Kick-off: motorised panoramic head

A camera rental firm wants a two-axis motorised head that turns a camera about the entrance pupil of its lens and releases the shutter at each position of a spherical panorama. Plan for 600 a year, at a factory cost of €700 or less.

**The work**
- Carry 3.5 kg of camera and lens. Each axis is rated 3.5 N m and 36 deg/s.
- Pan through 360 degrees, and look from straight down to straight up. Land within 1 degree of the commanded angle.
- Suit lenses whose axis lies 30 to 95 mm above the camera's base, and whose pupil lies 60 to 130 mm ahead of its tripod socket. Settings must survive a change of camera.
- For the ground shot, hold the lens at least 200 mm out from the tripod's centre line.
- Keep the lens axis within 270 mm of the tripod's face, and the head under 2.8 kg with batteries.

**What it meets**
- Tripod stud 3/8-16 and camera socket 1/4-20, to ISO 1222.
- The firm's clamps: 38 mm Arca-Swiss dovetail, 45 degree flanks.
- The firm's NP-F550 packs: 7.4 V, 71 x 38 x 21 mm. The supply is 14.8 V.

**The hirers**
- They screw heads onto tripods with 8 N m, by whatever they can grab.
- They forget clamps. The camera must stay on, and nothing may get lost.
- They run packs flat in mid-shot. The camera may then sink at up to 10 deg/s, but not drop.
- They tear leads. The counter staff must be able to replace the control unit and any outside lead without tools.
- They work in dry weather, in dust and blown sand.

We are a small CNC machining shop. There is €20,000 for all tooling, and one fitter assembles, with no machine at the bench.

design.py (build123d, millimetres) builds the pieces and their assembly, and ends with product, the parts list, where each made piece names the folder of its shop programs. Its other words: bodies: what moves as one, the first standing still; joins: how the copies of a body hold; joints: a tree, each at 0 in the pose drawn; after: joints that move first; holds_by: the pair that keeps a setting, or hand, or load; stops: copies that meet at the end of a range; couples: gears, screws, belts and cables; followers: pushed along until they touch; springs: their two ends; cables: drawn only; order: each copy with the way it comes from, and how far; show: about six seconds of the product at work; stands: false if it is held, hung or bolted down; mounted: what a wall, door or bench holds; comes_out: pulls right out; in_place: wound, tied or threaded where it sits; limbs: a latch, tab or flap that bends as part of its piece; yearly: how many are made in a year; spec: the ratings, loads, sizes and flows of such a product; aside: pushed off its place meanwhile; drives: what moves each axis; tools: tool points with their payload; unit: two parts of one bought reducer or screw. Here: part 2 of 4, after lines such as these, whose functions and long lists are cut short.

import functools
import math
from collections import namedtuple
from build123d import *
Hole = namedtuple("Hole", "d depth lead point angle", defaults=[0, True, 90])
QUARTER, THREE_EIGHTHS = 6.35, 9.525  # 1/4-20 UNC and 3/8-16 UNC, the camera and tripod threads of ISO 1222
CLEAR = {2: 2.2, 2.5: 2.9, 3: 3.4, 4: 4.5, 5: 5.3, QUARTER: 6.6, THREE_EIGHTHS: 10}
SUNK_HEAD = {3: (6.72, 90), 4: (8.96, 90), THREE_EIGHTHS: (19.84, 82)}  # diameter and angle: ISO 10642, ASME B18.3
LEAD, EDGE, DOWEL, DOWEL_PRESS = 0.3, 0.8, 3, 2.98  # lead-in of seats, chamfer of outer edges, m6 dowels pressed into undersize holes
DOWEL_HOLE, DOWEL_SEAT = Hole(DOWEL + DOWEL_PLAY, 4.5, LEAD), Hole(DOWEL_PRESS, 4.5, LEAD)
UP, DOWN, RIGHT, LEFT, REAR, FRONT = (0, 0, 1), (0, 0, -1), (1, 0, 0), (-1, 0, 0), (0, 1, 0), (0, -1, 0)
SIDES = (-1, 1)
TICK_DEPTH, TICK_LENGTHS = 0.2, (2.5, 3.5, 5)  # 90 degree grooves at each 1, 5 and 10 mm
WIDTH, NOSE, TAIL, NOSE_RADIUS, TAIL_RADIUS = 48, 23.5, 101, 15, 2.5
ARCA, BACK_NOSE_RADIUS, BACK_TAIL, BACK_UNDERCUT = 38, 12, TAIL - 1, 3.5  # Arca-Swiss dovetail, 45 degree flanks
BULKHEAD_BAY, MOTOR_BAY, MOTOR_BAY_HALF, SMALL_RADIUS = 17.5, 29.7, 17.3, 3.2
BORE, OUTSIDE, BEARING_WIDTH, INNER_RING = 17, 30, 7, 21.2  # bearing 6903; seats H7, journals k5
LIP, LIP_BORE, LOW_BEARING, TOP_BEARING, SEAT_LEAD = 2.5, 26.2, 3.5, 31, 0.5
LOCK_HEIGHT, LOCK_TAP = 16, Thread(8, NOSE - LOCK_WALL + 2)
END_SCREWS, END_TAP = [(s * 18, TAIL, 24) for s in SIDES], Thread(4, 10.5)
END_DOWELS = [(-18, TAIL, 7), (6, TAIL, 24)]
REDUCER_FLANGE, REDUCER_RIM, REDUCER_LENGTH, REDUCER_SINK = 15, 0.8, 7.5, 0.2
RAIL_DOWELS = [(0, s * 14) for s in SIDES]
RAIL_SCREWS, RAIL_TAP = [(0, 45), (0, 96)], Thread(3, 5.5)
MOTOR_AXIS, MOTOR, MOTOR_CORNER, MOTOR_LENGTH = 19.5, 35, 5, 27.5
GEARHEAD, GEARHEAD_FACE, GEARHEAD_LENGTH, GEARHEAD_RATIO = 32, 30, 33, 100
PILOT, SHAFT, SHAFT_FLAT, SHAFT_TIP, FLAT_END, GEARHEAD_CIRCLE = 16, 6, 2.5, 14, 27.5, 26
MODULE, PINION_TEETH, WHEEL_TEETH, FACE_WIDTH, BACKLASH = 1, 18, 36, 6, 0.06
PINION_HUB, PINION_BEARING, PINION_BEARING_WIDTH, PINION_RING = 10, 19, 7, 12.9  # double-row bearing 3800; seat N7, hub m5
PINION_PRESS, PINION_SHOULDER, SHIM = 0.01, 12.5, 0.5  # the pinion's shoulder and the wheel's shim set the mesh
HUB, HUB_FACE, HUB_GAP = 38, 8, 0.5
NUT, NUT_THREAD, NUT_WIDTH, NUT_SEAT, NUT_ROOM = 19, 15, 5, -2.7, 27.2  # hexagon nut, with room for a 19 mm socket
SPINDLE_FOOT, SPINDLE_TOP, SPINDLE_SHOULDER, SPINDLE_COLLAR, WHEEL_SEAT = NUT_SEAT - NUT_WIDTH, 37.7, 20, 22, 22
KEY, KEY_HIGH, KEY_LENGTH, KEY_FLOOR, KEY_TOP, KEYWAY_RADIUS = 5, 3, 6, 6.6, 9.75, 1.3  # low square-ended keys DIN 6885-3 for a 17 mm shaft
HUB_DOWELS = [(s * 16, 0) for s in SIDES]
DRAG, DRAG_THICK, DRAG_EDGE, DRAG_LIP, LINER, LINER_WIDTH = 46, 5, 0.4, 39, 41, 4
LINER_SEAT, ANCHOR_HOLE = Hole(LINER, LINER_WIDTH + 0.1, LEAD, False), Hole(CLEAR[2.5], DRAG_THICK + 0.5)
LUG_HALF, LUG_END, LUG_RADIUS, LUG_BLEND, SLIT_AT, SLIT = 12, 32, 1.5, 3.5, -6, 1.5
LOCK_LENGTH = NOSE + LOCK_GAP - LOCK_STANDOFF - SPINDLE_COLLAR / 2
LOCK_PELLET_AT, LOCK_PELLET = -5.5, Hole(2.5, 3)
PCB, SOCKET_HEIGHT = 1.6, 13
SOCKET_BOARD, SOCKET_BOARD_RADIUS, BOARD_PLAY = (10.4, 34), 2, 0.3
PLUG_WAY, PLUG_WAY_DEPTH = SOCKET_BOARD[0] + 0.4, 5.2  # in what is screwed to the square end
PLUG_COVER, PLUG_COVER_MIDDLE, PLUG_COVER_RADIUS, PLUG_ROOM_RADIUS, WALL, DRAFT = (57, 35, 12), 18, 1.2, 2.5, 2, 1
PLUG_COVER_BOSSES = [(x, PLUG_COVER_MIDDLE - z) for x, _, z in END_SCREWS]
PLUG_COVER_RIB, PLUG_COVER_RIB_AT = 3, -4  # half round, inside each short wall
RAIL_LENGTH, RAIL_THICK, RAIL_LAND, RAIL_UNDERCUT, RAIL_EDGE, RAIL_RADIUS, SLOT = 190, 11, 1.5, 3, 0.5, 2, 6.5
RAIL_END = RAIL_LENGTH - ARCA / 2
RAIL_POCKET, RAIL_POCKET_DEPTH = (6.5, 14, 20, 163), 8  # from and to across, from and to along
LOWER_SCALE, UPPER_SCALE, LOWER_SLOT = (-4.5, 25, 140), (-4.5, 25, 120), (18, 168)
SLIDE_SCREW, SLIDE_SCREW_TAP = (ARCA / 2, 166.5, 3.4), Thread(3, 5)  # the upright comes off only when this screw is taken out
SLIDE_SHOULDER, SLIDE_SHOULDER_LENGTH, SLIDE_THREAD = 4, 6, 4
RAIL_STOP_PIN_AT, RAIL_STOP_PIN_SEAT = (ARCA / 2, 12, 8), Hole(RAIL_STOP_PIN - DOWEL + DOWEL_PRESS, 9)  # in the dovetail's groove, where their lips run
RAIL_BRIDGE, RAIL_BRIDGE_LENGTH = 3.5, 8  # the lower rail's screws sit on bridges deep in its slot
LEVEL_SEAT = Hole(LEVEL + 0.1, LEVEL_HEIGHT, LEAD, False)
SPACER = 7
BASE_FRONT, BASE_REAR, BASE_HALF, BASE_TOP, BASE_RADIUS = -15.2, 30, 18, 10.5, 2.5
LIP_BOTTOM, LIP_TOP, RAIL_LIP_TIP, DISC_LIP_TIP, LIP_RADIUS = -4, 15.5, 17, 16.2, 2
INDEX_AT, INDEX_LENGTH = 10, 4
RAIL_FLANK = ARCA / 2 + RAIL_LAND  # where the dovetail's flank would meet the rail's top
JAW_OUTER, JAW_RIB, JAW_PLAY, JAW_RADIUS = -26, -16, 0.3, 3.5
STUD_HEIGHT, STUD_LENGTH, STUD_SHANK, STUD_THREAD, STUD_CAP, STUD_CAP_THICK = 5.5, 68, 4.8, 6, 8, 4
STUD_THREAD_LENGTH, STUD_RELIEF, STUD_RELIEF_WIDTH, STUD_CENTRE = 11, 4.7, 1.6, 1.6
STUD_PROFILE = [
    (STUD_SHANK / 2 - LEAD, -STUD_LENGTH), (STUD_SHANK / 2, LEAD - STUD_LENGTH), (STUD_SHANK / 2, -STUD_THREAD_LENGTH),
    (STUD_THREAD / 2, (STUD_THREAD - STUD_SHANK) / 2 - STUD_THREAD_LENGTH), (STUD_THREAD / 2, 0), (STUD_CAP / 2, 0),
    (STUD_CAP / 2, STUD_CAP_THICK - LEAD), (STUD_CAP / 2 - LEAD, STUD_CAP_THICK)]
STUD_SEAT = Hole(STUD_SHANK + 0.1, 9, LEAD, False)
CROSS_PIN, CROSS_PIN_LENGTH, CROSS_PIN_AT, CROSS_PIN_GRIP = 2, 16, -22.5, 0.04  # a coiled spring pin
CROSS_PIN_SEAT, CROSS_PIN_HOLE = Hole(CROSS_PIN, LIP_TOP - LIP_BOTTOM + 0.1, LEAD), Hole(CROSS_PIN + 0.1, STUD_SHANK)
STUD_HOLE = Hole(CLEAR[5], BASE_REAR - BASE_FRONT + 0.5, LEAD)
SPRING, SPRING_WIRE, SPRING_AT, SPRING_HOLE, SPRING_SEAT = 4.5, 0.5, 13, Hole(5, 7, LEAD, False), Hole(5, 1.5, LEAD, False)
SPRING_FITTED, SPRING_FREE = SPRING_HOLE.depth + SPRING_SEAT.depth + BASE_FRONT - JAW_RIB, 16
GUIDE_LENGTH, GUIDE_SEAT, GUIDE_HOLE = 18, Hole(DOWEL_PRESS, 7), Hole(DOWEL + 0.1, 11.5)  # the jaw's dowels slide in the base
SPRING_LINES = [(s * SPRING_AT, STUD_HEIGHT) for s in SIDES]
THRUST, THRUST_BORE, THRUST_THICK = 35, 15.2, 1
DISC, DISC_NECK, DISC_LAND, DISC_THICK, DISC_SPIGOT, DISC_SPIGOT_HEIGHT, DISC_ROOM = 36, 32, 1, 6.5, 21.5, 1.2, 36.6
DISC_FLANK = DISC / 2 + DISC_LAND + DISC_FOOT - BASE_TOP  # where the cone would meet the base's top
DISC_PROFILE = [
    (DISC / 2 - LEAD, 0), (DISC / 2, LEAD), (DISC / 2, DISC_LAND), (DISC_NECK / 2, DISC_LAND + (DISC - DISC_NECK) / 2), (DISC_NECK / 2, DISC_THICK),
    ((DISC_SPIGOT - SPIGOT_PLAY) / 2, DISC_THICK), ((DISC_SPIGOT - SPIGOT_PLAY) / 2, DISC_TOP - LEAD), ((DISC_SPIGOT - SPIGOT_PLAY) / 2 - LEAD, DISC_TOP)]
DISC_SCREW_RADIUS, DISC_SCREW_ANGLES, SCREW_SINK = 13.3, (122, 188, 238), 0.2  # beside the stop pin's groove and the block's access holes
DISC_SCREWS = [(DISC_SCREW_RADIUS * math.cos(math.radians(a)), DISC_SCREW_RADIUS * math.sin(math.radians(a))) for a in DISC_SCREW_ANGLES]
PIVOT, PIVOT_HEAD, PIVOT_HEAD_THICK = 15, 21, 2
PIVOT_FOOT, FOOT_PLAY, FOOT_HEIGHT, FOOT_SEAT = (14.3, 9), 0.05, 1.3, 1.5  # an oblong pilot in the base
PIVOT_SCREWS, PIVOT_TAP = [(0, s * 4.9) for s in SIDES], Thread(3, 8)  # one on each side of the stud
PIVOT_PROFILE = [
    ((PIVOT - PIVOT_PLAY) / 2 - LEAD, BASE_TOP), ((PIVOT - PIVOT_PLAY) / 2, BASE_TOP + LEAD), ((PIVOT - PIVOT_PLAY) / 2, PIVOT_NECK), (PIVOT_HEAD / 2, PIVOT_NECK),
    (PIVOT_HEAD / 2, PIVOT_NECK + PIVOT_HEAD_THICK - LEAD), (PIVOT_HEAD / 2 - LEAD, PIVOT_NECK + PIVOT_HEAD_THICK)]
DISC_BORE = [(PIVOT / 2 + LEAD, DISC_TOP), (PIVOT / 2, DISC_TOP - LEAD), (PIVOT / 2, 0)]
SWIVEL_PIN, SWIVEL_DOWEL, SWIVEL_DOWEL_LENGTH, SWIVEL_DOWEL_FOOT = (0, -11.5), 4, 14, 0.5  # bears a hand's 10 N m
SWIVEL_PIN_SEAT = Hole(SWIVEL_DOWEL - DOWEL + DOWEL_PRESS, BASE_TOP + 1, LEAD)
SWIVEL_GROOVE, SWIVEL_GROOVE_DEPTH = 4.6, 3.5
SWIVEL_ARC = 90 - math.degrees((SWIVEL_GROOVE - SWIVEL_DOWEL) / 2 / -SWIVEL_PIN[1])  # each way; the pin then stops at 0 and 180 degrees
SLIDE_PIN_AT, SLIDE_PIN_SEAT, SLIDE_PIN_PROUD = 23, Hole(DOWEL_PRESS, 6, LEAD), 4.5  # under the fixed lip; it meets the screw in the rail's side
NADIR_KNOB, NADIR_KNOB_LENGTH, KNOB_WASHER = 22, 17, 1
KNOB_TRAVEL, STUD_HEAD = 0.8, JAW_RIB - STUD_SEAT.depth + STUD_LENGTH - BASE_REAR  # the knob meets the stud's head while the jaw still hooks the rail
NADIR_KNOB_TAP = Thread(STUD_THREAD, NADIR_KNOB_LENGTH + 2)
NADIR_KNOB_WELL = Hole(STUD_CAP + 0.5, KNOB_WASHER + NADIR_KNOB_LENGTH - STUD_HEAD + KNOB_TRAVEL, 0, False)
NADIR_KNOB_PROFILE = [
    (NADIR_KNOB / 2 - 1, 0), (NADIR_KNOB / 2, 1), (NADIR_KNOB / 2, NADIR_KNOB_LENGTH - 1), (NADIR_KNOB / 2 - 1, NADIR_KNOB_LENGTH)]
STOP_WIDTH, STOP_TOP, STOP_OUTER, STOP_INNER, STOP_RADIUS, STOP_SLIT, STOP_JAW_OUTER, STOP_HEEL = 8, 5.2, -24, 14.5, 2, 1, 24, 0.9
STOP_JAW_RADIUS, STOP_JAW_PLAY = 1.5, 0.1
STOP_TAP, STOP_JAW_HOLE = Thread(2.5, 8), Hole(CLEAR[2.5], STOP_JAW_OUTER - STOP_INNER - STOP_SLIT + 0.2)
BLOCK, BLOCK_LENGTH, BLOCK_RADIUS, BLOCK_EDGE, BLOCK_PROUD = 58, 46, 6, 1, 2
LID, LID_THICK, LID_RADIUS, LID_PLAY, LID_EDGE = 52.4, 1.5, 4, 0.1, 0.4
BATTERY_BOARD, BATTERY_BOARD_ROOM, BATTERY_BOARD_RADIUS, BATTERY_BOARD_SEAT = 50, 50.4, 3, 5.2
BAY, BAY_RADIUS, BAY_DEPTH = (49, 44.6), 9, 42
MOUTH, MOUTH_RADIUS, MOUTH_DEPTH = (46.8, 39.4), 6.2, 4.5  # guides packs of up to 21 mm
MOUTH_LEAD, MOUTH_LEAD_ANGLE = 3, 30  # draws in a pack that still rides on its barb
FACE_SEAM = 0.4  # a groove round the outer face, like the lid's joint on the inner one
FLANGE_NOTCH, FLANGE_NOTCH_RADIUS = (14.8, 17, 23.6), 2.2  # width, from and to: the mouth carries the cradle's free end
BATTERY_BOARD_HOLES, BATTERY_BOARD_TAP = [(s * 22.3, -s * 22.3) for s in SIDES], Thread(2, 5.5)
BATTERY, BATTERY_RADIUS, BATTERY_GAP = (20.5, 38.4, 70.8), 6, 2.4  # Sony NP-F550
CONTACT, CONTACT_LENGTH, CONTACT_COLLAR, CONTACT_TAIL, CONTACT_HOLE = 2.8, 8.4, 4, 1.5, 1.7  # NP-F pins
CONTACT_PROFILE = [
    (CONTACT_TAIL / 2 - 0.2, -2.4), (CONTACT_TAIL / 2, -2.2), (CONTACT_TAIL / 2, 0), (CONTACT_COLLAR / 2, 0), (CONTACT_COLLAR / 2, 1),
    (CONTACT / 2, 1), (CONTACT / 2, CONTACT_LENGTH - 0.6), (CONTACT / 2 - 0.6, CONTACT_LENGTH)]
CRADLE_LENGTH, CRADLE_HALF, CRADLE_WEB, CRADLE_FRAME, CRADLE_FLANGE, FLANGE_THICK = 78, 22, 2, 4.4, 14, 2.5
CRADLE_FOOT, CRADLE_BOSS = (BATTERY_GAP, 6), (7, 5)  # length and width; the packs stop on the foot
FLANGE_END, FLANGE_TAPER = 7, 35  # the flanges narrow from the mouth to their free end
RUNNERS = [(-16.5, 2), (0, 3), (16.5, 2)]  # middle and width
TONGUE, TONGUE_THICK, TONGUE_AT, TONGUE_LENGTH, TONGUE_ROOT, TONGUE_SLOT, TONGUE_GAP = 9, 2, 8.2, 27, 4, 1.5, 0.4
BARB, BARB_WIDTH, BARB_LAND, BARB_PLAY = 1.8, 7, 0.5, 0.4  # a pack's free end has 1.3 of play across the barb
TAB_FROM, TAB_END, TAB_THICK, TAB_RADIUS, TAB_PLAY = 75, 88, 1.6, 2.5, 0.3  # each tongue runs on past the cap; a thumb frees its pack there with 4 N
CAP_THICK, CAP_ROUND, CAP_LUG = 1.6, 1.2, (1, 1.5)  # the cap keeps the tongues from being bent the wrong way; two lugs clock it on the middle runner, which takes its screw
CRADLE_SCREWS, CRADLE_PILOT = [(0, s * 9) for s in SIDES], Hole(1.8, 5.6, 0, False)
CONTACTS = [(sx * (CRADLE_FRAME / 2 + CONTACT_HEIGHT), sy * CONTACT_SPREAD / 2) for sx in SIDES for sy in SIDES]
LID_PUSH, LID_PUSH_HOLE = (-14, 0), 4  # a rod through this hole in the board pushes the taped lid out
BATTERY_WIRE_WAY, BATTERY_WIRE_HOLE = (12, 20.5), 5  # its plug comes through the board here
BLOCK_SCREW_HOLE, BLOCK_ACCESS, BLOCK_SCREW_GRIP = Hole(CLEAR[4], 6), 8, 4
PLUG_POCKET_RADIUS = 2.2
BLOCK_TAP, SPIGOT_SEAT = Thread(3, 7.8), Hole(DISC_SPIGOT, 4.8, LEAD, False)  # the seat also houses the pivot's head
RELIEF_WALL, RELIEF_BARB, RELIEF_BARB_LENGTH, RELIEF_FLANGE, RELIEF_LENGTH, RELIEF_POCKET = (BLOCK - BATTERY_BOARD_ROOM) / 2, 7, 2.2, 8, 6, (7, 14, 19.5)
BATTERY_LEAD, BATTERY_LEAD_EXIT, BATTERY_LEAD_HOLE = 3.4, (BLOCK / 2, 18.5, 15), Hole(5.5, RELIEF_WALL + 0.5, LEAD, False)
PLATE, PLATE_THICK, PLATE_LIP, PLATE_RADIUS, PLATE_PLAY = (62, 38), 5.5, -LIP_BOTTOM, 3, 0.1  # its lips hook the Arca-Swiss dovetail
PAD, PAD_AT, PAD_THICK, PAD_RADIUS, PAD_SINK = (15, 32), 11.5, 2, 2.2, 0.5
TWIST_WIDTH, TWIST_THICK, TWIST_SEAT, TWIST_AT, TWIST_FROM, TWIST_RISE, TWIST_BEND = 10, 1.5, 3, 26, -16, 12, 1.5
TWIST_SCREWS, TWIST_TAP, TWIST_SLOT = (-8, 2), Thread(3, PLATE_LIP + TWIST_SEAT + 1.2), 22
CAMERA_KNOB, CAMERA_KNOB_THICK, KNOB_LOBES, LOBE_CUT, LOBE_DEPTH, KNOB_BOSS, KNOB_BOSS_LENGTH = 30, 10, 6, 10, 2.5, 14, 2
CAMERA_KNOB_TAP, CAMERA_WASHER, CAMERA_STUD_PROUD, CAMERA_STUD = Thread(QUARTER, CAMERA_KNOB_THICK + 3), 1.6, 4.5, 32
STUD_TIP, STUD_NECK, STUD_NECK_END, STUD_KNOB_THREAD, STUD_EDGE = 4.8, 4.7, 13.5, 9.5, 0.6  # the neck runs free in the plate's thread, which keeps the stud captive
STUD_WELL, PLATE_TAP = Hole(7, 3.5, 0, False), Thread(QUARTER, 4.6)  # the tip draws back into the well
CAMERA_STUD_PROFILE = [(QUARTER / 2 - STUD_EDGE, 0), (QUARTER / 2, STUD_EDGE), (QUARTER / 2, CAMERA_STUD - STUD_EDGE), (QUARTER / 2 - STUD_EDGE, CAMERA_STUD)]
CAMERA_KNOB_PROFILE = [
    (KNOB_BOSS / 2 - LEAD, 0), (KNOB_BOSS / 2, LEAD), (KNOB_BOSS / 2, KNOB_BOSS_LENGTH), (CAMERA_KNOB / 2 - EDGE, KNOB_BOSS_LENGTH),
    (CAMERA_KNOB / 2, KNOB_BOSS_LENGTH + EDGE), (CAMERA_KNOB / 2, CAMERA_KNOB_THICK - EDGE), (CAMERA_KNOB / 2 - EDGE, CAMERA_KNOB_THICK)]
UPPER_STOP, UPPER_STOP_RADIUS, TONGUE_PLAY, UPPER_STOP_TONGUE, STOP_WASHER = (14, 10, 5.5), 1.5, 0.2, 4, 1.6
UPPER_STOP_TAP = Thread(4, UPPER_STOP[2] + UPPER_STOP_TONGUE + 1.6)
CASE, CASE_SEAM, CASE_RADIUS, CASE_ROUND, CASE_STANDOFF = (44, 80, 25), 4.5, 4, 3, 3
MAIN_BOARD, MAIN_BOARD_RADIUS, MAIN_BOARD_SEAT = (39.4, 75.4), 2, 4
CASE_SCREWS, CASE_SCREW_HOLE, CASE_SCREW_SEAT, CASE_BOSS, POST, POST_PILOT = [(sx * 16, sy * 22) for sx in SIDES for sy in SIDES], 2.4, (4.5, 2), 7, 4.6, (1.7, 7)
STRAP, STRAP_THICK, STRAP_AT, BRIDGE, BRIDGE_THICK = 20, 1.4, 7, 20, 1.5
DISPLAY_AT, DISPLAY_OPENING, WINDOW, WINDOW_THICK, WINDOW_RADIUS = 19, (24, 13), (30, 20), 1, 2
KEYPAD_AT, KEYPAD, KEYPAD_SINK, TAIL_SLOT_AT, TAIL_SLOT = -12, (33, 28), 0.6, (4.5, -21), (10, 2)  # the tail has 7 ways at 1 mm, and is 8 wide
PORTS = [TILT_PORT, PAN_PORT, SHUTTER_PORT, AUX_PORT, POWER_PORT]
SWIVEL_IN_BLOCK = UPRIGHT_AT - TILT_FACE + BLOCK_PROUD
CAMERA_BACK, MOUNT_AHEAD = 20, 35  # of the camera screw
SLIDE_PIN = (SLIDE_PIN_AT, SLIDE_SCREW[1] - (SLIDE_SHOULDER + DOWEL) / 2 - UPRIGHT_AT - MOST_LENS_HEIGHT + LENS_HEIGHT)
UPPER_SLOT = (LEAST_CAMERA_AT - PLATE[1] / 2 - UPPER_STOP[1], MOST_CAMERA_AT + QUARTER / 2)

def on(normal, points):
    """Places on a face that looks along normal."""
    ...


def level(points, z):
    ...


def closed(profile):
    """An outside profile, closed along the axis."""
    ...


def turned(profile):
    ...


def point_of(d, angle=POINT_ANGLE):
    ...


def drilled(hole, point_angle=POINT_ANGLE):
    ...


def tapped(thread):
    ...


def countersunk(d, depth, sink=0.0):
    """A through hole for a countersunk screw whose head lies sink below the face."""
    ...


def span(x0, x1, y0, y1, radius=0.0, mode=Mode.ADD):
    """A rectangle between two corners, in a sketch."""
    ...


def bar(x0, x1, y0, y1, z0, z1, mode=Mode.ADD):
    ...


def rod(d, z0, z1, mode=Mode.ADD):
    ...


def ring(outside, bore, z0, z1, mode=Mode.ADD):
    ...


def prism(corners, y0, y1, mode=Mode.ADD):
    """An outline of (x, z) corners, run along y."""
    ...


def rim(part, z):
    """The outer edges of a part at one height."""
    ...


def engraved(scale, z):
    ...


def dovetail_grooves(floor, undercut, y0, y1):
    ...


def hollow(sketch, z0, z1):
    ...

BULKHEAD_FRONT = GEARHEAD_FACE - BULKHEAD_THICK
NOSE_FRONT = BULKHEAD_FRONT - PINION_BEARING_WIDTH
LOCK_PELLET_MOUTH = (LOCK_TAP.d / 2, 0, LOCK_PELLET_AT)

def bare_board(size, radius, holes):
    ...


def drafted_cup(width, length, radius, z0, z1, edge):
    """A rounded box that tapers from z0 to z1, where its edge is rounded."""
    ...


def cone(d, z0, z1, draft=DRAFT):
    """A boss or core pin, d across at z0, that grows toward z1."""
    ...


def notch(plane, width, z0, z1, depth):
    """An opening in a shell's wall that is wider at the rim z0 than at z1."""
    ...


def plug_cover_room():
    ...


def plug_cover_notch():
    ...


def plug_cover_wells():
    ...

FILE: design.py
def make_plug_cover():
    width, length, depth = PLUG_COVER
    with BuildPart() as cover:
        add(drafted_cup(width, length, PLUG_COVER_RADIUS, 0, depth, 0.8))
        add(plug_cover_room(), mode=Mode.SUBTRACT)
        add([Pos(x, y) * cone(10.4, 0, depth - 1) for x, y in PLUG_COVER_BOSSES])
        add([Pos(s * (width / 2 - WALL), PLUG_COVER_RIB_AT) * cone(PLUG_COVER_RIB, 0, depth - 1) for s in SIDES])
        add(plug_cover_wells(), mode=Mode.SUBTRACT)
        with Locations(*PLUG_COVER_BOSSES):
            rod(CLEAR[4], 0, depth, Mode.SUBTRACT)
        add(plug_cover_notch(), mode=Mode.SUBTRACT)
    return cover.part


# ================================================================ rails
def rail_outline():
    with BuildSketch() as outline:
        span(-ARCA / 2, ARCA / 2, 0, RAIL_END)
        fillet(outline.vertices().group_by(Axis.Y)[-1], RAIL_RADIUS)
        Circle(ARCA / 2)
    return outline.sketch


RAIL_GROOVE_FLOOR = RAIL_THICK - RAIL_LAND - RAIL_UNDERCUT
RAIL_SCREW_HOLE = Hole(CLEAR[3], RAIL_BRIDGE + 0.5)
ARM_SCREW_HOLE = countersunk(THREE_EIGHTHS, RAIL_THICK + 0.5, 0.2)
ARM_DOWELS = [(y, x) for x, y in HUB_DOWELS]


def rail_slot(*ends):
    with BuildSketch() as slot:
        for front, rear in zip(ends[::2], ends[1::2]):
            with Locations((0, (front + rear) / 2)):
                SlotOverall(rear - front, SLOT, rotation=90)
    return slot.sketch


def between_bridges():
    return rail_slot(LOWER_SLOT[0], *[y + s * RAIL_BRIDGE_LENGTH / 2 for _, y in RAIL_SCREWS for s in SIDES], LOWER_SLOT[1])


def rail_pockets():
    x0, x1, y0, y1 = RAIL_POCKET
    with BuildSketch() as pockets:
        for s in SIDES:
            span(s * x0, s * x1, y0, y1, SMALL_RADIUS)
    return pockets.sketch


def rail_blank(scale):
    with BuildPart() as rail:
        extrude(rail_outline(), RAIL_THICK)
        chamfer(rim(rail.part, 0) + rim(rail.part, RAIL_THICK), RAIL_EDGE)
        dovetail_grooves(RAIL_GROOVE_FLOOR, RAIL_UNDERCUT, -ARCA / 2, RAIL_END)
        hollow(rail_pockets(), 0, RAIL_POCKET_DEPTH)
        engraved(scale, RAIL_THICK)
    return rail.part


def make_lower_rail():
    with BuildPart() as rail:
        add(rail_blank(LOWER_SCALE))
        hollow(rail_slot(*LOWER_SLOT), RAIL_BRIDGE, RAIL_THICK)
        hollow(between_bridges(), 0, RAIL_BRIDGE)
        with on(UP, [(0, 0, RAIL_THICK)]):
            drilled(LEVEL_SEAT)
        with on(UP, level(RAIL_SCREWS, RAIL_BRIDGE)):
            drilled(RAIL_SCREW_HOLE)
        with on(DOWN, level(RAIL_DOWELS, 0)):
            drilled(DOWEL_SEAT)
        with on(RIGHT, [SLIDE_SCREW]):
            tapped(SLIDE_SCREW_TAP)
        with on(RIGHT, [RAIL_STOP_PIN_AT]):
            drilled(RAIL_STOP_PIN_SEAT)
    return rail.part


def make_upper_rail():
    with BuildPart() as rail:
        add(rail_blank(UPPER_SCALE))
        hollow(rail_slot(*UPPER_SLOT), 0, RAIL_THICK)
        with on(UP, [(0, 0, RAIL_THICK)]):
            drilled(ARM_SCREW_HOLE)
        with on(DOWN, level(ARM_DOWELS, 0)):
            drilled(DOWEL_HOLE)
    return rail.part


SPACER_PROFILE = [(HUB / 2 - RAIL_EDGE, 0), (HUB / 2, RAIL_EDGE), (HUB / 2, SPACER - RAIL_EDGE), (HUB / 2 - RAIL_EDGE, SPACER)]
SPACER_BORE, SPACER_DOWEL_HOLE = 22, Hole(DOWEL_PRESS, SPACER + 1, LEAD)


def make_spacer():
    with BuildPart() as spacer:
        with BuildSketch(Plane.XZ):
            Polygon((SPACER_BORE / 2, 0), *SPACER_PROFILE, (SPACER_BORE / 2, SPACER), align=None)
        revolve(axis=Axis.Z)
        with on(UP, level(ARM_DOWELS, SPACER)):
            drilled(SPACER_DOWEL_HOLE)
    return spacer.part


def rail_undercut(s, inner, top, half, play=0.0):
    """The room for the rail's dovetail in a clamp, on side s, from x = inner outward."""
    tip, lip = RAIL_LIP_TIP - RAIL_FLANK, s * (RAIL_LIP_TIP + play)
    prism([(inner, top), (s * (RAIL_FLANK + top + play), top), (lip, tip), (lip, LIP_BOTTOM), (inner, LIP_BOTTOM)], -half, half, Mode.SUBTRACT)


def disc_undercut(floor):
    """The room for the swivel plate's cone in the jaw."""
    tip = BASE_TOP + DISC_FLANK - DISC_LIP_TIP
    corners = [(JAW_RIB, floor), (floor - BASE_TOP - DISC_FLANK, floor), (-DISC_LIP_TIP, tip), (-DISC_LIP_TIP, LIP_TOP), (JAW_RIB, LIP_TOP)]
    prism(corners, -BASE_HALF, BASE_HALF, Mode.SUBTRACT)


def clamp_outline(inner, outer, half, radius):
    """A clamp seen from above: square at x = inner, rounded at x = outer."""
    with BuildSketch() as outline:
        span(inner, outer, -half, half)
        fillet(outline.vertices().filter_by_position(Axis.X, outer - 0.1, outer + 0.1), radius)
    return outline.sketch


def make_lower_stop():
    with BuildPart() as stop:
        extrude(Plane.XY.offset(LIP_BOTTOM) * clamp_outline(STOP_INNER, STOP_OUTER, STOP_WIDTH / 2, STOP_RADIUS), STOP_TOP - LIP_BOTTOM, dir=UP)
        rail_undercut(-1, STOP_INNER, 0, STOP_WIDTH)
        with on(RIGHT, [(STOP_INNER, 0, STOP_TOP / 2)]):
            tapped(STOP_TAP)
    return stop.part


def make_stop_jaw():
    with BuildPart() as jaw:
        extrude(Plane.XY.offset(LIP_BOTTOM) * clamp_outline(STOP_INNER, STOP_JAW_OUTER, STOP_WIDTH / 2, STOP_JAW_RADIUS), STOP_TOP - LIP_BOTTOM, dir=UP)
        rail_undercut(1, STOP_INNER, STOP_JAW_PLAY, STOP_WIDTH)
        bar(STOP_INNER, STOP_INNER + STOP_SLIT, -STOP_WIDTH, STOP_WIDTH, LIP_BOTTOM, STOP_TOP - STOP_HEEL, Mode.SUBTRACT)  # the jaw rocks on the heel above
        with on(RIGHT, [(STOP_JAW_OUTER, 0, STOP_TOP / 2)]):
            drilled(STOP_JAW_HOLE)
    return jaw.part


# ================================================================ nadir adapter
PIVOT_SCREW_HOLE = countersunk(3, BASE_TOP, SCREW_SINK)


def swivel_room(beyond=0.0):
    """What is cut away above the base's top, up to its fixed lip."""
    with BuildSketch() as room:
        span(BASE_FRONT - beyond, DISC_LIP_TIP + LIP_RADIUS + beyond, -BASE_HALF - beyond, BASE_HALF + beyond)
        add(clamp_outline(BASE_REAR + beyond, DISC_LIP_TIP, BASE_HALF, LIP_RADIUS), mode=Mode.SUBTRACT)
        Circle(DISC_ROOM / 2)
    return room.sketch


def pivot_foot(play=0.0):
    with BuildSketch() as foot:
        SlotOverall(*[size - play for size in PIVOT_FOOT], rotation=90)
    return foot.sketch


def make_nadir_base():
    with BuildPart() as base:
        extrude(Plane.XY.offset(LIP_BOTTOM) * clamp_outline(BASE_FRONT, BASE_REAR, BASE_HALF, BASE_RADIUS), LIP_TOP - LIP_BOTTOM, dir=UP)
        rail_undercut(1, BASE_FRONT, 0, BASE_HALF)
        hollow(swivel_room(), BASE_TOP, LIP_TOP)
        hollow(pivot_foot(), BASE_TOP - FOOT_SEAT, BASE_TOP)
        chamfer(base.edges().filter_by_position(Axis.Z, BASE_TOP - 0.01, BASE_TOP + 0.01).filter_by(lambda e: e.center().length < math.hypot(BASE_TOP, PIVOT / 2)), LEAD)
        with BuildSketch():  # index
            Polygon((INDEX_AT - TICK_DEPTH, BASE_HALF), (INDEX_AT, BASE_HALF - TICK_DEPTH), (INDEX_AT + TICK_DEPTH, BASE_HALF), align=None)
        extrude(amount=INDEX_LENGTH, dir=UP, mode=Mode.SUBTRACT)
        with on(DOWN, level(PIVOT_SCREWS, 0)):
            drilled(PIVOT_SCREW_HOLE)
        with on(DOWN, level([SWIVEL_PIN], 0)):
            drilled(SWIVEL_PIN_SEAT)
        with on(DOWN, level([SLIDE_PIN], LIP_BOTTOM)):
            drilled(SLIDE_PIN_SEAT)
        with on(LEFT, [(BASE_FRONT, 0, STUD_HEIGHT)]):
            drilled(STUD_HOLE)
        with on(LEFT, [(BASE_FRONT, y, z) for y, z in SPRING_LINES]):
            drilled(SPRING_HOLE)
            drilled(GUIDE_HOLE)
    return base.part


def make_nadir_jaw():
    with BuildPart() as jaw:
        extrude(Plane.XY.offset(LIP_BOTTOM) * clamp_outline(JAW_RIB, JAW_OUTER, BASE_HALF, JAW_RADIUS), LIP_TOP - LIP_BOTTOM, dir=UP)
        outer = [e for z in (LIP_BOTTOM, LIP_TOP) for e in rim(jaw.part, z) if e.center().X < JAW_RIB - 0.1]
        chamfer(outer, EDGE)
        rail_undercut(-1, JAW_RIB, JAW_PLAY, BASE_HALF)
        disc_undercut(BASE_TOP - JAW_PLAY)
        with on(RIGHT, [(JAW_RIB, 0, STUD_HEIGHT)]):
            drilled(STUD_SEAT)
        with on(DOWN, [(CROSS_PIN_AT, 0, LIP_BOTTOM)]):
            drilled(CROSS_PIN_SEAT)
        with on(RIGHT, [(JAW_RIB, y, z) for y, z in SPRING_LINES]):
            drilled(SPRING_SEAT)
            drilled(GUIDE_SEAT)
    return jaw.part


DISC_SCREW_HOLE = countersunk(3, DISC_THICK + 0.5, SCREW_SINK)


def swivel_groove():
    with BuildSketch() as groove:
        with BuildLine(mode=Mode.PRIVATE):
            arc = CenterArc((0, 0), -SWIVEL_PIN[1], -SWIVEL_ARC, 2 * SWIVEL_ARC)
        SlotArc(arc, SWIVEL_GROOVE)
    return groove.sketch


def make_swivel_plate():
    with BuildPart() as plate:
        with BuildSketch(Plane.XZ):
            Polygon(*DISC_PROFILE, *DISC_BORE, align=None)
        revolve(axis=Axis.Z)
        hollow(swivel_groove(), 0, SWIVEL_GROOVE_DEPTH)
        with on(DOWN, level(DISC_SCREWS, 0)):
            drilled(DISC_SCREW_HOLE)
    return plate.part

def make_pivot():
    with BuildPart() as pivot:
        with BuildSketch(Plane.XZ):
            Polygon(*closed(PIVOT_PROFILE), align=None)
        revolve(axis=Axis.Z)
        extrude(Plane.XY.offset(BASE_TOP) * pivot_foot(FOOT_PLAY), FOOT_HEIGHT, dir=DOWN)
        with on(DOWN, level(PIVOT_SCREWS, BASE_TOP - FOOT_HEIGHT)):
            tapped(PIVOT_TAP)
    return pivot.part


def washer(outside, bore, thick):
    with BuildPart() as part:
        with BuildSketch():
            Circle(outside / 2)
            Circle(bore / 2, mode=Mode.SUBTRACT)
        extrude(amount=thick)
    return part.part


def thrust_outline():
    """The stop pin passes through it, and keeps it from turning."""
    with BuildSketch() as outline:
        Circle(THRUST / 2)
        Circle(THRUST_BORE / 2, mode=Mode.SUBTRACT)
        with Locations(SWIVEL_PIN):
            Circle(SWIVEL_GROOVE / 2, mode=Mode.SUBTRACT)
    return outline.sketch


def make_thrust_washer():
    with BuildPart() as thrust:
        extrude(thrust_outline(), THRUST_THICK)
    return thrust.part


def make_pivot_washer():
    return washer(PIVOT_HEAD, THRUST_BORE, THRUST_THICK)


def make_jaw_spring():
    return washer(SPRING, SPRING - 2 * SPRING_WIRE, SPRING_FITTED)


def make_nadir_knob():
    with BuildPart() as knob:
        with BuildSketch(Plane.XZ):
            Polygon(*closed(NADIR_KNOB_PROFILE), align=None)
        revolve(axis=Axis.Z)
        with on(UP, [(0, 0, NADIR_KNOB_LENGTH)]):
            tapped(NADIR_KNOB_TAP)
            drilled(NADIR_KNOB_WELL)
    return knob.part


STUD_CROSS_HOLE = (STUD_SHANK / 2, 0, CROSS_PIN_AT - BASE_REAR - STUD_HEAD)


def make_nadir_stud():
    """Along z, from the underside of its head."""
    with BuildPart() as stud:
        with BuildSketch(Plane.XZ):
            Polygon(*closed(STUD_PROFILE), align=None)
        revolve(axis=Axis.Z)
        ring(STUD_CAP, STUD_RELIEF, -STUD_RELIEF_WIDTH, 0, Mode.SUBTRACT)
        add(turned([(0, -STUD_LENGTH), (STUD_CENTRE / 2, -STUD_LENGTH), (0, STUD_CENTRE / 2 - STUD_LENGTH)]), mode=Mode.SUBTRACT)
        with on(RIGHT, [STUD_CROSS_HOLE]):
            drilled(CROSS_PIN_HOLE)
    return stud.part


# ================================================================ battery block
def under_rotator(points):
    """Points of the tilt rotator's square end, on the block's top."""
    return [(x, -BLOCK / 2, z + BLOCK_PROUD) for x, _, z in points]


BLOCK_SCREWS, BLOCK_DOWELS = under_rotator(END_SCREWS), under_rotator(END_DOWELS)
BLOCK_ACCESS_HOLES, BLOCK_ACCESS_HOLE = [(x, BLOCK / 2, z) for x, _, z in BLOCK_SCREWS], Hole(BLOCK_ACCESS, BLOCK - BLOCK_SCREW_GRIP, 0, False)
BLOCK_TAPS = [(x, BLOCK / 2, SWIVEL_IN_BLOCK + y) for x, y in DISC_SCREWS]
BLOCK_TOP = Plane(origin=(0, -BLOCK / 2, SOCKET_HEIGHT + BLOCK_PROUD), x_dir=RIGHT, z_dir=FRONT)
BLOCK_POCKETS = {
    "seat of the lid": ((LID + 2 * LID_PLAY,) * 2, LID_RADIUS + LID_PLAY, LID_THICK),
    "seat of the board": ((BATTERY_BOARD_ROOM,) * 2, BATTERY_BOARD_RADIUS + 0.2, BATTERY_BOARD_SEAT),
    "battery bay": (BAY, BAY_RADIUS, BAY_DEPTH),
}


def flange_notches():
    width, inner, outer = FLANGE_NOTCH
    with BuildSketch() as notches:
        for s in SIDES:
            span(-width / 2, width / 2, s * inner, s * outer, FLANGE_NOTCH_RADIUS)
    return notches.sketch


def plug_pocket():
    """Over the socket board, and open at the side for the plug."""
    with BuildSketch() as pocket:
        span(WIDTH / 2 - SOCKET_BOARD[1], BLOCK / 2 + PLUG_WAY / 2, -PLUG_WAY / 2, PLUG_WAY / 2, PLUG_POCKET_RADIUS)
    return pocket.sketch


def relief_pocket():
    """Leaves a flat wall for the strain relief to lock behind."""
    corner = BATTERY_BOARD_ROOM / 2
    with BuildSketch() as pocket:
        span(corner - RELIEF_POCKET[0], corner, corner - RELIEF_POCKET[1], corner, SMALL_RADIUS)
    return pocket.sketch


def face_seam():
    """A 90 degree groove round the block's outer face."""
    with BuildPart() as groove:
        for grow, taper, mode in ((FACE_SEAM, 45, Mode.ADD), (-FACE_SEAM, -45, Mode.SUBTRACT)):
            with BuildSketch(Plane.XY.offset(BLOCK_LENGTH)):
                RectangleRounded(LID + 2 * grow, LID + 2 * grow, LID_RADIUS + grow)
            extrude(amount=-FACE_SEAM, taper=taper, mode=mode)
    return groove.part


def make_battery_block():
    with BuildPart() as block:
        with BuildSketch():
            RectangleRounded(BLOCK, BLOCK, BLOCK_RADIUS)
        extrude(amount=BLOCK_LENGTH)
        fillet(rim(block.part, 0) + rim(block.part, BLOCK_LENGTH), BLOCK_EDGE)
        for size, radius, depth in BLOCK_POCKETS.values():
            with BuildSketch():
                RectangleRounded(*size, radius)
            extrude(amount=depth, mode=Mode.SUBTRACT)
        with BuildSketch(Plane.XY.offset(BLOCK_LENGTH)):
            RectangleRounded(*MOUTH, MOUTH_RADIUS)
            add(flange_notches())
        extrude(amount=-MOUTH_DEPTH, mode=Mode.SUBTRACT)
        with BuildSketch(Plane.XY.offset(BLOCK_LENGTH - MOUTH_LEAD)):
            RectangleRounded(*MOUTH, MOUTH_RADIUS)
        extrude(amount=MOUTH_LEAD, taper=-MOUTH_LEAD_ANGLE, mode=Mode.SUBTRACT)
        add(face_seam(), mode=Mode.SUBTRACT)
        with on(DOWN, level(BATTERY_BOARD_HOLES, BATTERY_BOARD_SEAT)):
            tapped(BATTERY_BOARD_TAP)
        hollow(relief_pocket(), BATTERY_BOARD_SEAT, RELIEF_POCKET[2])
        # top: the tilt rotator's screws and dowels, and the way of its plug
        extrude(BLOCK_TOP * plug_pocket(), -PLUG_WAY_DEPTH, mode=Mode.SUBTRACT)
        with on(FRONT, BLOCK_SCREWS):
            drilled(BLOCK_SCREW_HOLE)
        with on(FRONT, BLOCK_DOWELS):
            drilled(DOWEL_SEAT)
        # bottom: the swivel plate's spigot and screws, and the way of the driver
        with on(REAR, BLOCK_ACCESS_HOLES):
            drilled(BLOCK_ACCESS_HOLE)
        with on(REAR, [(0, BLOCK / 2, SWIVEL_IN_BLOCK)]):
            drilled(SPIGOT_SEAT)
        with on(REAR, BLOCK_TAPS):
            tapped(BLOCK_TAP)
        with on(RIGHT, [BATTERY_LEAD_EXIT]):
            drilled(BATTERY_LEAD_HOLE)
    return block.part


def make_lid():
    with BuildPart() as lid:
        with BuildSketch():
            RectangleRounded(LID, LID, LID_RADIUS)
        extrude(amount=LID_THICK)
        chamfer(rim(lid.part, 0), LID_EDGE)
    return lid.part


def make_battery_board():
    """Its parts face the lid; x is the block's, y is up."""
    flipped = lambda places: [(x, -y) for x, y in places]
    return bare_board((BATTERY_BOARD,) * 2, BATTERY_BOARD_RADIUS, [
        (CLEAR[2], flipped(BATTERY_BOARD_HOLES)), (CASE_SCREW_HOLE, CRADLE_SCREWS), (CONTACT_HOLE, CONTACTS), (LID_PUSH_HOLE, [LID_PUSH]),
        (BATTERY_WIRE_HOLE, flipped([BATTERY_WIRE_WAY]))])


def make_contact_pin():
    with BuildPart() as pin:
        with BuildSketch(Plane.XZ):
            Polygon(*closed(CONTACT_PROFILE), align=None)
        revolve(axis=Axis.Z)
    return pin.part


def cradle_pilots():
    mouths = [*[Plane(origin=(0, y, 0), z_dir=RIGHT) for _, y in CRADLE_SCREWS], Plane(origin=(CRADLE_LENGTH, 0, 0), z_dir=LEFT)]
    return [mouth * Solid.make_cylinder(CRADLE_PILOT.d / 2, CRADLE_PILOT.depth) for mouth in mouths]


def make_cradle():
    """A pack lies on each face, x from the board outward. Each tongue has a barb that drops behind one pack, and a thumb tab."""
    inner, catch, tip = CRADLE_HALF - FLANGE_THICK, BATTERY_GAP + BATTERY[2] + BARB_PLAY, CRADLE_FRAME / 2 + BARB
    root, end = CRADLE_LENGTH - TONGUE_LENGTH, CRADLE_LENGTH - TONGUE_GAP
    with BuildPart() as cradle:
        with BuildSketch():
            span(0, CRADLE_LENGTH, -inner - 1, inner + 1)
        extrude(amount=CRADLE_WEB / 2, both=True)
        with BuildSketch():
            for _, y in CRADLE_SCREWS:
                span(0, CRADLE_BOSS[0], y - CRADLE_BOSS[1] / 2, y + CRADLE_BOSS[1] / 2)
            for y, width in RUNNERS:
                span(0, CRADLE_LENGTH, y - width / 2, y + width / 2)
            span(CRADLE_LENGTH - CRADLE_BOSS[0], CRADLE_LENGTH, -CRADLE_FRAME / 2, CRADLE_FRAME / 2)
        extrude(amount=CRADLE_FRAME / 2, both=True)
        bar(0, CRADLE_FOOT[0], -inner - 1, inner + 1, -CRADLE_FOOT[1] / 2, CRADLE_FOOT[1] / 2)
        with BuildSketch():
            for s in SIDES:
                span(0, CRADLE_LENGTH, s * inner, s * CRADLE_HALF)
        extrude(amount=CRADLE_FLANGE / 2, both=True, taper=DRAFT)
        for s in SIDES:
            taper = [(CRADLE_LENGTH - FLANGE_TAPER, s * CRADLE_FLANGE / 2), (CRADLE_LENGTH, s * CRADLE_FLANGE / 2), (CRADLE_LENGTH, s * FLANGE_END / 2)]
            prism(taper, -CRADLE_HALF, CRADLE_HALF, Mode.SUBTRACT)
        for s in SIDES:
            # the tongue lies on its own pack's side of the web, and so has room to bend away
            y0, y1 = s * TONGUE_AT - TONGUE / 2, s * TONGUE_AT + TONGUE / 2
            bar(root, CRADLE_LENGTH, y0 - TONGUE_SLOT, y1 + TONGUE_SLOT, -CRADLE_FRAME, CRADLE_FRAME, Mode.SUBTRACT)
            bar(root - TONGUE_ROOT, end, y0, y1, 0, s * TONGUE_THICK)
            barb = [(catch, s * TONGUE_THICK), (catch, s * tip), (catch + BARB_LAND, s * tip), (end, s * TONGUE_THICK)]
            prism(barb, s * TONGUE_AT - BARB_WIDTH / 2, s * TONGUE_AT + BARB_WIDTH / 2)
            with BuildSketch() as tab:
                span(TAB_FROM, TAB_END, s * TONGUE_AT - BARB_WIDTH / 2, s * TONGUE_AT + BARB_WIDTH / 2)
                fillet(tab.vertices().group_by(Axis.X)[-1], TAB_RADIUS)
            extrude(amount=TAB_THICK / 2, both=True)
        add(cradle_pilots(), mode=Mode.SUBTRACT)
    return cradle.part


def make_cradle_cap():
    """It lies on the cradle's free end at z = 0, its length along y."""
    width, length = CAP_LUG
    with BuildPart() as cap:
        bar(-CRADLE_FRAME / 2, CRADLE_FRAME / 2, -CRADLE_HALF, CRADLE_HALF, 0, CAP_THICK)
        fillet(cap.edges().filter_by(Axis.X).group_by(Axis.Z)[-1], CAP_ROUND)
        for s in SIDES:
            inner = CRADLE_FRAME / 2 + 0.1
            bar(-CRADLE_FRAME / 2, CRADLE_FRAME / 2, s * inner, s * (inner + width), -length, 0)
            # a tab passes here, and has the way free to bend from its pack
            half = BARB_WIDTH / 2 + TAB_PLAY
            bar(-s * (TAB_THICK / 2 + TAB_PLAY), s * CRADLE_FRAME, s * TONGUE_AT - half, s * TONGUE_AT + half, 0, CAP_THICK, Mode.SUBTRACT)
        rod(CASE_SCREW_HOLE, 0, CAP_THICK, Mode.SUBTRACT)
    return cap.part


# ================================================================ camera mount
TWIST_HOLES = [(s * TWIST_AT, y, TWIST_SEAT) for s in SIDES for y in TWIST_SCREWS]
TWIST_STEP = TWIST_AT - TWIST_WIDTH / 2 - 0.2


def pad_seats():
    with BuildSketch() as seats, Locations(*[(s * PAD_AT, 0) for s in SIDES]):
        RectangleRounded(PAD[0] + 0.4, PAD[1] + 0.4, PAD_RADIUS + 0.2)
    return seats.sketch


def make_camera_plate():
    with BuildPart() as plate:
        with BuildSketch(Plane.XY.offset(-PLATE_LIP)):
            RectangleRounded(*PLATE, PLATE_RADIUS)
        extrude(amount=PLATE_LIP + PLATE_THICK)
        for s in SIDES:
            rail_undercut(s, 0, 0, PLATE[1], PLATE_PLAY)
            bar(s * TWIST_STEP, s * PLATE[0], -PLATE[1], PLATE[1], TWIST_SEAT, PLATE_THICK, Mode.SUBTRACT)
        hollow(pad_seats(), PLATE_THICK - PAD_SINK, PLATE_THICK)
        with on(UP, [(0, 0, PLATE_THICK)]):
            drilled(STUD_WELL)
        with on(DOWN, [(0, 0, 0)]):
            tapped(PLATE_TAP)
        with on(UP, TWIST_HOLES):
            tapped(TWIST_TAP)
    return plate.part


def make_pad():
    with BuildPart() as pad:
        with BuildSketch():
            RectangleRounded(*PAD, PAD_RADIUS)
        extrude(amount=PAD_THICK)
    return pad.part


TWIST_SLOT_AT, TWIST_CORNER = sum(TWIST_SCREWS) / 2, 1.5


def make_anti_twist_plate():
    """Its tab stands against the camera's back."""
    outer = CAMERA_BACK + TWIST_THICK
    with BuildPart() as plate:
        with BuildSketch(Plane.YZ) as side:
            Polygon((TWIST_FROM, 0), (outer, 0), (outer, TWIST_RISE), (CAMERA_BACK, TWIST_RISE), (CAMERA_BACK, TWIST_THICK), (TWIST_FROM, TWIST_THICK), align=None)
            fillet(side.vertices().sort_by_distance((outer, 0, 0))[0], TWIST_BEND + TWIST_THICK)
            fillet(side.vertices().sort_by_distance((CAMERA_BACK, TWIST_THICK, 0))[0], TWIST_BEND)
        extrude(amount=TWIST_WIDTH / 2, both=True)
        ends = plate.edges().filter_by(Axis.Z).group_by(Axis.Y)[0] + plate.edges().filter_by(Axis.Y).group_by(Axis.Z)[-1]
        fillet(ends, TWIST_CORNER)
        with BuildSketch(), Locations((0, TWIST_SLOT_AT)):
            SlotOverall(TWIST_SLOT, CLEAR[3], rotation=90)
        extrude(amount=TWIST_THICK, mode=Mode.SUBTRACT)
    return plate.part


LOBE_CIRCLE = CAMERA_KNOB / 2 - LOBE_DEPTH + LOBE_CUT / 2


def make_camera_knob():
    with BuildPart() as knob:
        with BuildSketch(Plane.XZ):
            Polygon(*closed(CAMERA_KNOB_PROFILE), align=None)
        revolve(axis=Axis.Z)
        with PolarLocations(LOBE_CIRCLE, KNOB_LOBES):
            rod(LOBE_CUT, 0, CAMERA_KNOB_THICK, Mode.SUBTRACT)
        with on(DOWN, [(0, 0, 0)]):
            tapped(CAMERA_KNOB_TAP)
    return knob.part


def make_camera_stud():
    """Along z from its tip."""
    with BuildPart() as stud:
        with BuildSketch(Plane.XZ):
            Polygon(*closed(CAMERA_STUD_PROFILE), align=None)
        revolve(axis=Axis.Z)
        ring(2 * QUARTER, STUD_NECK, STUD_TIP, STUD_NECK_END, Mode.SUBTRACT)
    return stud.part


def make_upper_stop():
    width, length, height = UPPER_STOP
    with BuildPart() as stop:
        with BuildSketch():
            RectangleRounded(width, length, UPPER_STOP_RADIUS)
        extrude(amount=height)
        chamfer(rim(stop.part, height), RAIL_EDGE)
        with BuildSketch():
            SlotOverall(length, SLOT - TONGUE_PLAY, rotation=90)
        extrude(amount=-UPPER_STOP_TONGUE)
        with on(DOWN, [(0, 0, -UPPER_STOP_TONGUE)]):
            tapped(UPPER_STOP_TAP)
    return stop.part


# ================================================================ controller
MAIN_BOARD_TOP = MAIN_BOARD_SEAT + PCB
BRIDGE_SPAN = STRAP + 1.5


def case_back_room():
    return drafted_cup(CASE[0] - 2 * WALL, CASE[1] - 2 * WALL, CASE_RADIUS - WALL, CASE_SEAM, WALL, 0.5)


def bridge_window():
    """The way of the strap under the bridge, and the window in the back through which the mould forms it."""
    with BuildPart() as window:
        with BuildSketch(Plane.XY.offset(BRIDGE_THICK - CASE_STANDOFF)), Locations((0, STRAP_AT)):
            Rectangle(BRIDGE + 1, BRIDGE_SPAN)
        extrude(amount=CASE_STANDOFF - BRIDGE_THICK + WALL, taper=-3)
    return window.part


def case_screw_wells():
    return [Pos(x, y) * cone(CASE_SCREW_SEAT[0], CASE_SCREW_SEAT[1], 0) for x, y in CASE_SCREWS]


def make_case_back():
    with BuildPart() as shell:
        add(drafted_cup(CASE[0], CASE[1], CASE_RADIUS, CASE_SEAM, 0, 0.8))
        add(case_back_room(), mode=Mode.SUBTRACT)
        with BuildSketch(), Locations((0, STRAP_AT)):
            Rectangle(BRIDGE, BRIDGE_SPAN + 2 * WALL)
        extrude(amount=-CASE_STANDOFF, taper=DRAFT)
        add(bridge_window(), mode=Mode.SUBTRACT)
        add([Pos(x, y) * cone(CASE_BOSS + 1.6, MAIN_BOARD_SEAT, 1) for x, y in CASE_SCREWS])
        add(case_screw_wells(), mode=Mode.SUBTRACT)
        with Locations(*CASE_SCREWS):
            rod(CASE_SCREW_HOLE, 0, CASE_SEAM, Mode.SUBTRACT)
    return shell.part


def case_front_room():
    return drafted_cup(CASE[0] - 2 * WALL, CASE[1] - 2 * WALL, CASE_RADIUS - WALL, CASE_SEAM, CASE[2] - WALL, CASE_ROUND - WALL)


def port_notches():
    end_wall = lambda p: Location((p.x, p.end * (CASE[1] / 2 + 1), 0), 90 - 90 * p.end)
    return [notch(end_wall(p), p.width + 0.5, CASE_SEAM, MAIN_BOARD_TOP + p.height + 0.3, WALL + 2) for p in PORTS]


def make_case_front():
    with BuildPart() as shell:
        add(drafted_cup(CASE[0], CASE[1], CASE_RADIUS, CASE_SEAM, CASE[2], CASE_ROUND))
        add(case_front_room(), mode=Mode.SUBTRACT)
        add([Pos(x, y) * cone(POST, MAIN_BOARD_TOP, CASE[2] - 1.5, 0.6) for x, y in CASE_SCREWS])
        add([Pos(x, y) * cone(POST_PILOT[0], MAIN_BOARD_TOP + POST_PILOT[1], MAIN_BOARD_TOP, 0.6) for x, y in CASE_SCREWS], mode=Mode.SUBTRACT)
        add(port_notches(), mode=Mode.SUBTRACT)
        face = Plane.XY.offset(CASE[2])
        for at, size, radius, depth in (
            ((0, DISPLAY_AT), [v + 0.4 for v in WINDOW], WINDOW_RADIUS + 0.2, WINDOW_THICK),
            ((0, DISPLAY_AT), DISPLAY_OPENING, 1, WALL),
            ((0, KEYPAD_AT), [v + 0.4 for v in KEYPAD], WINDOW_RADIUS + 0.2, KEYPAD_SINK),
            (TAIL_SLOT_AT, TAIL_SLOT, 0.8, WALL),
        ):
            with BuildSketch(face), Locations(at):
                RectangleRounded(*size, radius)
            extrude(amount=-depth, mode=Mode.SUBTRACT)
    return shell.part


def make_main_board():
    return bare_board(MAIN_BOARD, MAIN_BOARD_RADIUS, [(CASE_SCREW_HOLE, CASE_SCREWS)])


def make_display_window():
    with BuildPart() as window:
        with BuildSketch():
            RectangleRounded(*WINDOW, WINDOW_RADIUS)
        extrude(amount=WINDOW_THICK)
    return window.part


# ================================================================ bought parts
def hex_socket(across, z, depth):
    with BuildSketch(Plane.XY.offset(z)) as socket:
        RegularPolygon(across / 2, 6, major_radius=False)
    extrude(socket.sketch, -depth, mode=Mode.SUBTRACT)


def shank(d, length):
    return [(0, -length), (0.38 * d, -length), (d / 2, 0.12 * d - length)]


@functools.cache
def cap_screw(d, length):
    head, key = {2: (3.8, 1.5), 2.5: (4.5, 2), 3: (5.5, 2.5), 4: (7, 3), 5: (8.5, 4)}[d]
    with BuildPart() as screw:
        add(turned([*shank(d, length), (d / 2, 0), (head / 2, 0), (head / 2, 0.9 * d), (head / 2 - 0.1 * d, d), (0, d)]))
        hex_socket(key, d, 0.55 * d)
    return screw.part


@functools.cache
def sunk_screw(d, length):
    head, angle = SUNK_HEAD[d]
    with BuildPart() as screw:
        add(turned([*shank(d, length), (d / 2, -point_of(head - d, angle)), (head / 2, 0), (0, 0)]))
        hex_socket({3: 2, 4: 2.5, THREE_EIGHTHS: 5.56}[d], 0, 0.4 * d)
    return screw.part


@functools.cache
def button_screw(d, length):
    head, high = {2.5: (4.7, 1.4), 3: (5.7, 1.65), 4: (7.6, 2.2)}[d]
    with BuildPart() as screw:
        add(turned([*shank(d, length), (d / 2, 0), (head / 2, 0), (head / 2, 0.15 * high), (0.45 * head, 0.4 * high), (0.2 * head + 0.2, high), (0, high)]))
        hex_socket({2.5: 1.5, 3: 2, 4: 2.5}[d], high, 0.35 * d)
    return screw.part


@functools.cache
def pan_screw(d, length):
    head, high = {2: (4, 1.6), 2.2: (4.2, 1.8)}[d]
    with BuildPart() as screw:
        add(turned([*shank(d, length), (d / 2, 0), (head / 2, 0), (head / 2, 0.5 * high), (0.32 * head, high), (0, high)]))
        for turn in (0, 90):
            with Locations(Location((0, 0, high), turn)):
                Box(head / 2, 0.5, high, mode=Mode.SUBTRACT)
    return screw.part


def make_shoulder_screw():
    head = SLIDE_SHOULDER_LENGTH + 3
    with BuildPart() as screw:
        add(turned([*shank(SLIDE_SCREW_TAP.d, SLIDE_THREAD), (SLIDE_SCREW_TAP.d / 2, 0), (SLIDE_SHOULDER / 2, 0), (SLIDE_SHOULDER / 2, SLIDE_SHOULDER_LENGTH),
                    (3, SLIDE_SHOULDER_LENGTH), (3, head - LEAD), (3 - LEAD, head), (0, head)]))
        hex_socket(2, head, 1.8)
    return screw.part


@functools.cache
def dowel(length, d=DOWEL):
    with BuildPart() as pin:
        rod(d, 0, length)
        chamfer(pin.edges().filter_by(GeomType.CIRCLE), LEAD)
    return pin.part


def make_key():
    with BuildPart() as key:
        bar(KEY_FLOOR, KEY_FLOOR + KEY_HIGH, -KEY / 2, KEY / 2, -KEY_LENGTH / 2, KEY_LENGTH / 2)
    return key.part


def make_locknut():
    with BuildPart() as nut:
        with BuildSketch():
            RegularPolygon(NUT / 2, 6, major_radius=False)
        extrude(amount=NUT_WIDTH)
        inner, outer = NUT / 2 - 0.2, NUT / 2 + 2
        add(turned([(NUT_THREAD / 2, 0), (inner, 0), (outer, 0.8), (outer, NUT_WIDTH - 0.8), (inner, NUT_WIDTH), (NUT_THREAD / 2, NUT_WIDTH)]), mode=Mode.INTERSECT)
    return nut.part


def make_wave_washer():
    """As fitted, a tenth into the bearing and the lip that it presses apart."""
    thick, high, half = 0.3, LOW_BEARING - LIP + 0.2, 14.8
    wave = [(half * k / 12, (high - thick) * (1 + math.cos(k * math.pi / 6 * half / 13.7)) / 2 - 0.1) for k in range(-13, 14)]
    with BuildPart() as spring:
        prism(wave + [(x, z + thick) for x, z in reversed(wave)], -16, 16)
        ring(2 * half, 25.2, -1, 2, Mode.INTERSECT)
    return spring.part


def make_lock_pellet():
    """As fitted in the lock screw, where the housing's thread cuts into it."""
    with BuildPart() as pellet:
        with on(RIGHT, [LOCK_PELLET_MOUTH]):
            rod(LOCK_PELLET.d + 0.04, -LOCK_PELLET.depth, 0)
        rod(LOCK_TAP.d - 0.4, -LOCK_LENGTH, 0, Mode.INTERSECT)
    return pellet.part


def make_liner():
    with BuildPart() as liner:
        ring(LINER, HUB, -LINER_SEAT.depth, LINER_WIDTH - LINER_SEAT.depth)
        bar(SLIT_AT - SLIT / 2, SLIT_AT + SLIT / 2, 0, LINER, -DRAG_THICK, 0, Mode.SUBTRACT)
    return liner.part


def make_reducer():
    with BuildPart() as reducer:
        rod(REDUCER_FLANGE, -REDUCER_RIM, 0)
        rod(THREE_EIGHTHS, -REDUCER_LENGTH, 0)
        rod(QUARTER, -REDUCER_LENGTH, 0, Mode.SUBTRACT)
        Box(REDUCER_FLANGE - 3, 1.2, 1, mode=Mode.SUBTRACT)
    return reducer.part

def bevel_gear(teeth, mate, first_gap, inner):
    """A straight bevel gear with its apex at the origin. inner: its profile from the heel round to the toe."""
    pitch_cone, pressure = math.atan2(teeth, mate), math.radians(20)
    sin, cos, length = math.sin(pitch_cone), math.cos(pitch_cone), MODULE * math.hypot(teeth, mate) / 2
    toe, virtual = 1 - FACE_WIDTH / length, MODULE * teeth / 2 / cos
    spot = lambda k, high: (k * (length * sin + high * cos), k * (length * cos - high * sin))
    involute = lambda a: math.tan(a) - a

    def flank(side, k):
        for high in (-1.25, -0.6, -0.3, 0, 0.4, 0.8, 1.3):
            r = virtual + high * MODULE
            turn = (math.pi * MODULE / 2 + BACKLASH) / 2 / virtual - involute(pressure) + involute(math.acos(min(virtual * math.cos(pressure) / r, 1)))
            across, z = spot(1, high * MODULE)
            p = Vector(across * math.cos(turn / cos), side * across * math.sin(turn / cos), z)
            yield p * (k * length / p.dot(Vector(sin, 0, cos)))

    def gap(k):
        left, right = list(flank(-1, k)), list(flank(1, k))
        return Wire([Edge.make_spline(left), Edge.make_line(left[-1], right[-1]), Edge.make_spline(right[::-1]), Edge.make_line(right[0], left[0])])

    cutter = Solid.make_loft([gap(toe - 0.02), gap(1.04)], ruled=True)
    with BuildPart() as gear:
        add(turned([spot(toe, -1.8 * MODULE), spot(toe, MODULE), spot(1, MODULE), spot(1, -1.6 * MODULE), *inner(spot(1, -1.6 * MODULE)[1], spot(toe, -1.8 * MODULE)[1])]))
        with PolarLocations(0, teeth, first_gap):
            add(cutter, mode=Mode.SUBTRACT)
    return gear.part


def make_bevel_wheel():
    back, front = TOP_BEARING - SHIM - MOTOR_AXIS, WHEEL_SEAT - MOTOR_AXIS
    with BuildPart() as wheel:
        add(bevel_gear(WHEEL_TEETH, PINION_TEETH, 0, lambda heel, toe: [(16.5, back), (BORE / 2, back), (BORE / 2, front), (11.3, front), (11.3, toe)]))
        bar(0, KEY_TOP, -KEY / 2, KEY / 2, front, back, Mode.SUBTRACT)
    return wheel.part


def make_bevel_pinion():
    journal = (PINION_HUB + PINION_PRESS) / 2
    with BuildPart() as pinion:
        hub = lambda heel, toe: [
            (PINION_SHOULDER / 2, heel), (PINION_SHOULDER / 2, NOSE_FRONT), (journal, NOSE_FRONT), (journal, BULKHEAD_FRONT - LEAD),
            (journal - LEAD, BULKHEAD_FRONT), (0, BULKHEAD_FRONT), (0, toe)]
        add(bevel_gear(PINION_TEETH, WHEEL_TEETH, 180 / PINION_TEETH, hub))
        with BuildSketch():  # the bore's flat carries the torque; the pinion's own bearing takes the tooth force
            Circle(SHAFT / 2)
            span(SHAFT_FLAT, SHAFT, -SHAFT, SHAFT, mode=Mode.SUBTRACT)
        extrude(amount=BULKHEAD_FRONT, mode=Mode.SUBTRACT)
    return pinion.part


MOTOR_FACE = GEARHEAD_FACE + GEARHEAD_LENGTH
MOTOR_BACK = MOTOR_FACE + MOTOR_LENGTH


def motor_frame(z0, z1, corner):
    with BuildSketch(Plane.XY.offset(z0)) as frame:
        Rectangle(MOTOR, MOTOR)
        chamfer(frame.vertices(), corner)
    extrude(frame.sketch, z1 - z0)


def make_stator():
    with BuildPart() as stator:
        motor_frame(MOTOR_FACE, MOTOR_FACE + 8, MOTOR_CORNER)
        motor_frame(MOTOR_FACE + 8, MOTOR_BACK - 9, MOTOR_CORNER + 1)
        motor_frame(MOTOR_BACK - 9, MOTOR_BACK, MOTOR_CORNER)
        rod(19.4, MOTOR_FACE + 7, MOTOR_BACK - 8, Mode.SUBTRACT)
        rod(5.06, MOTOR_FACE, MOTOR_BACK - 2, Mode.SUBTRACT)
    return stator.part
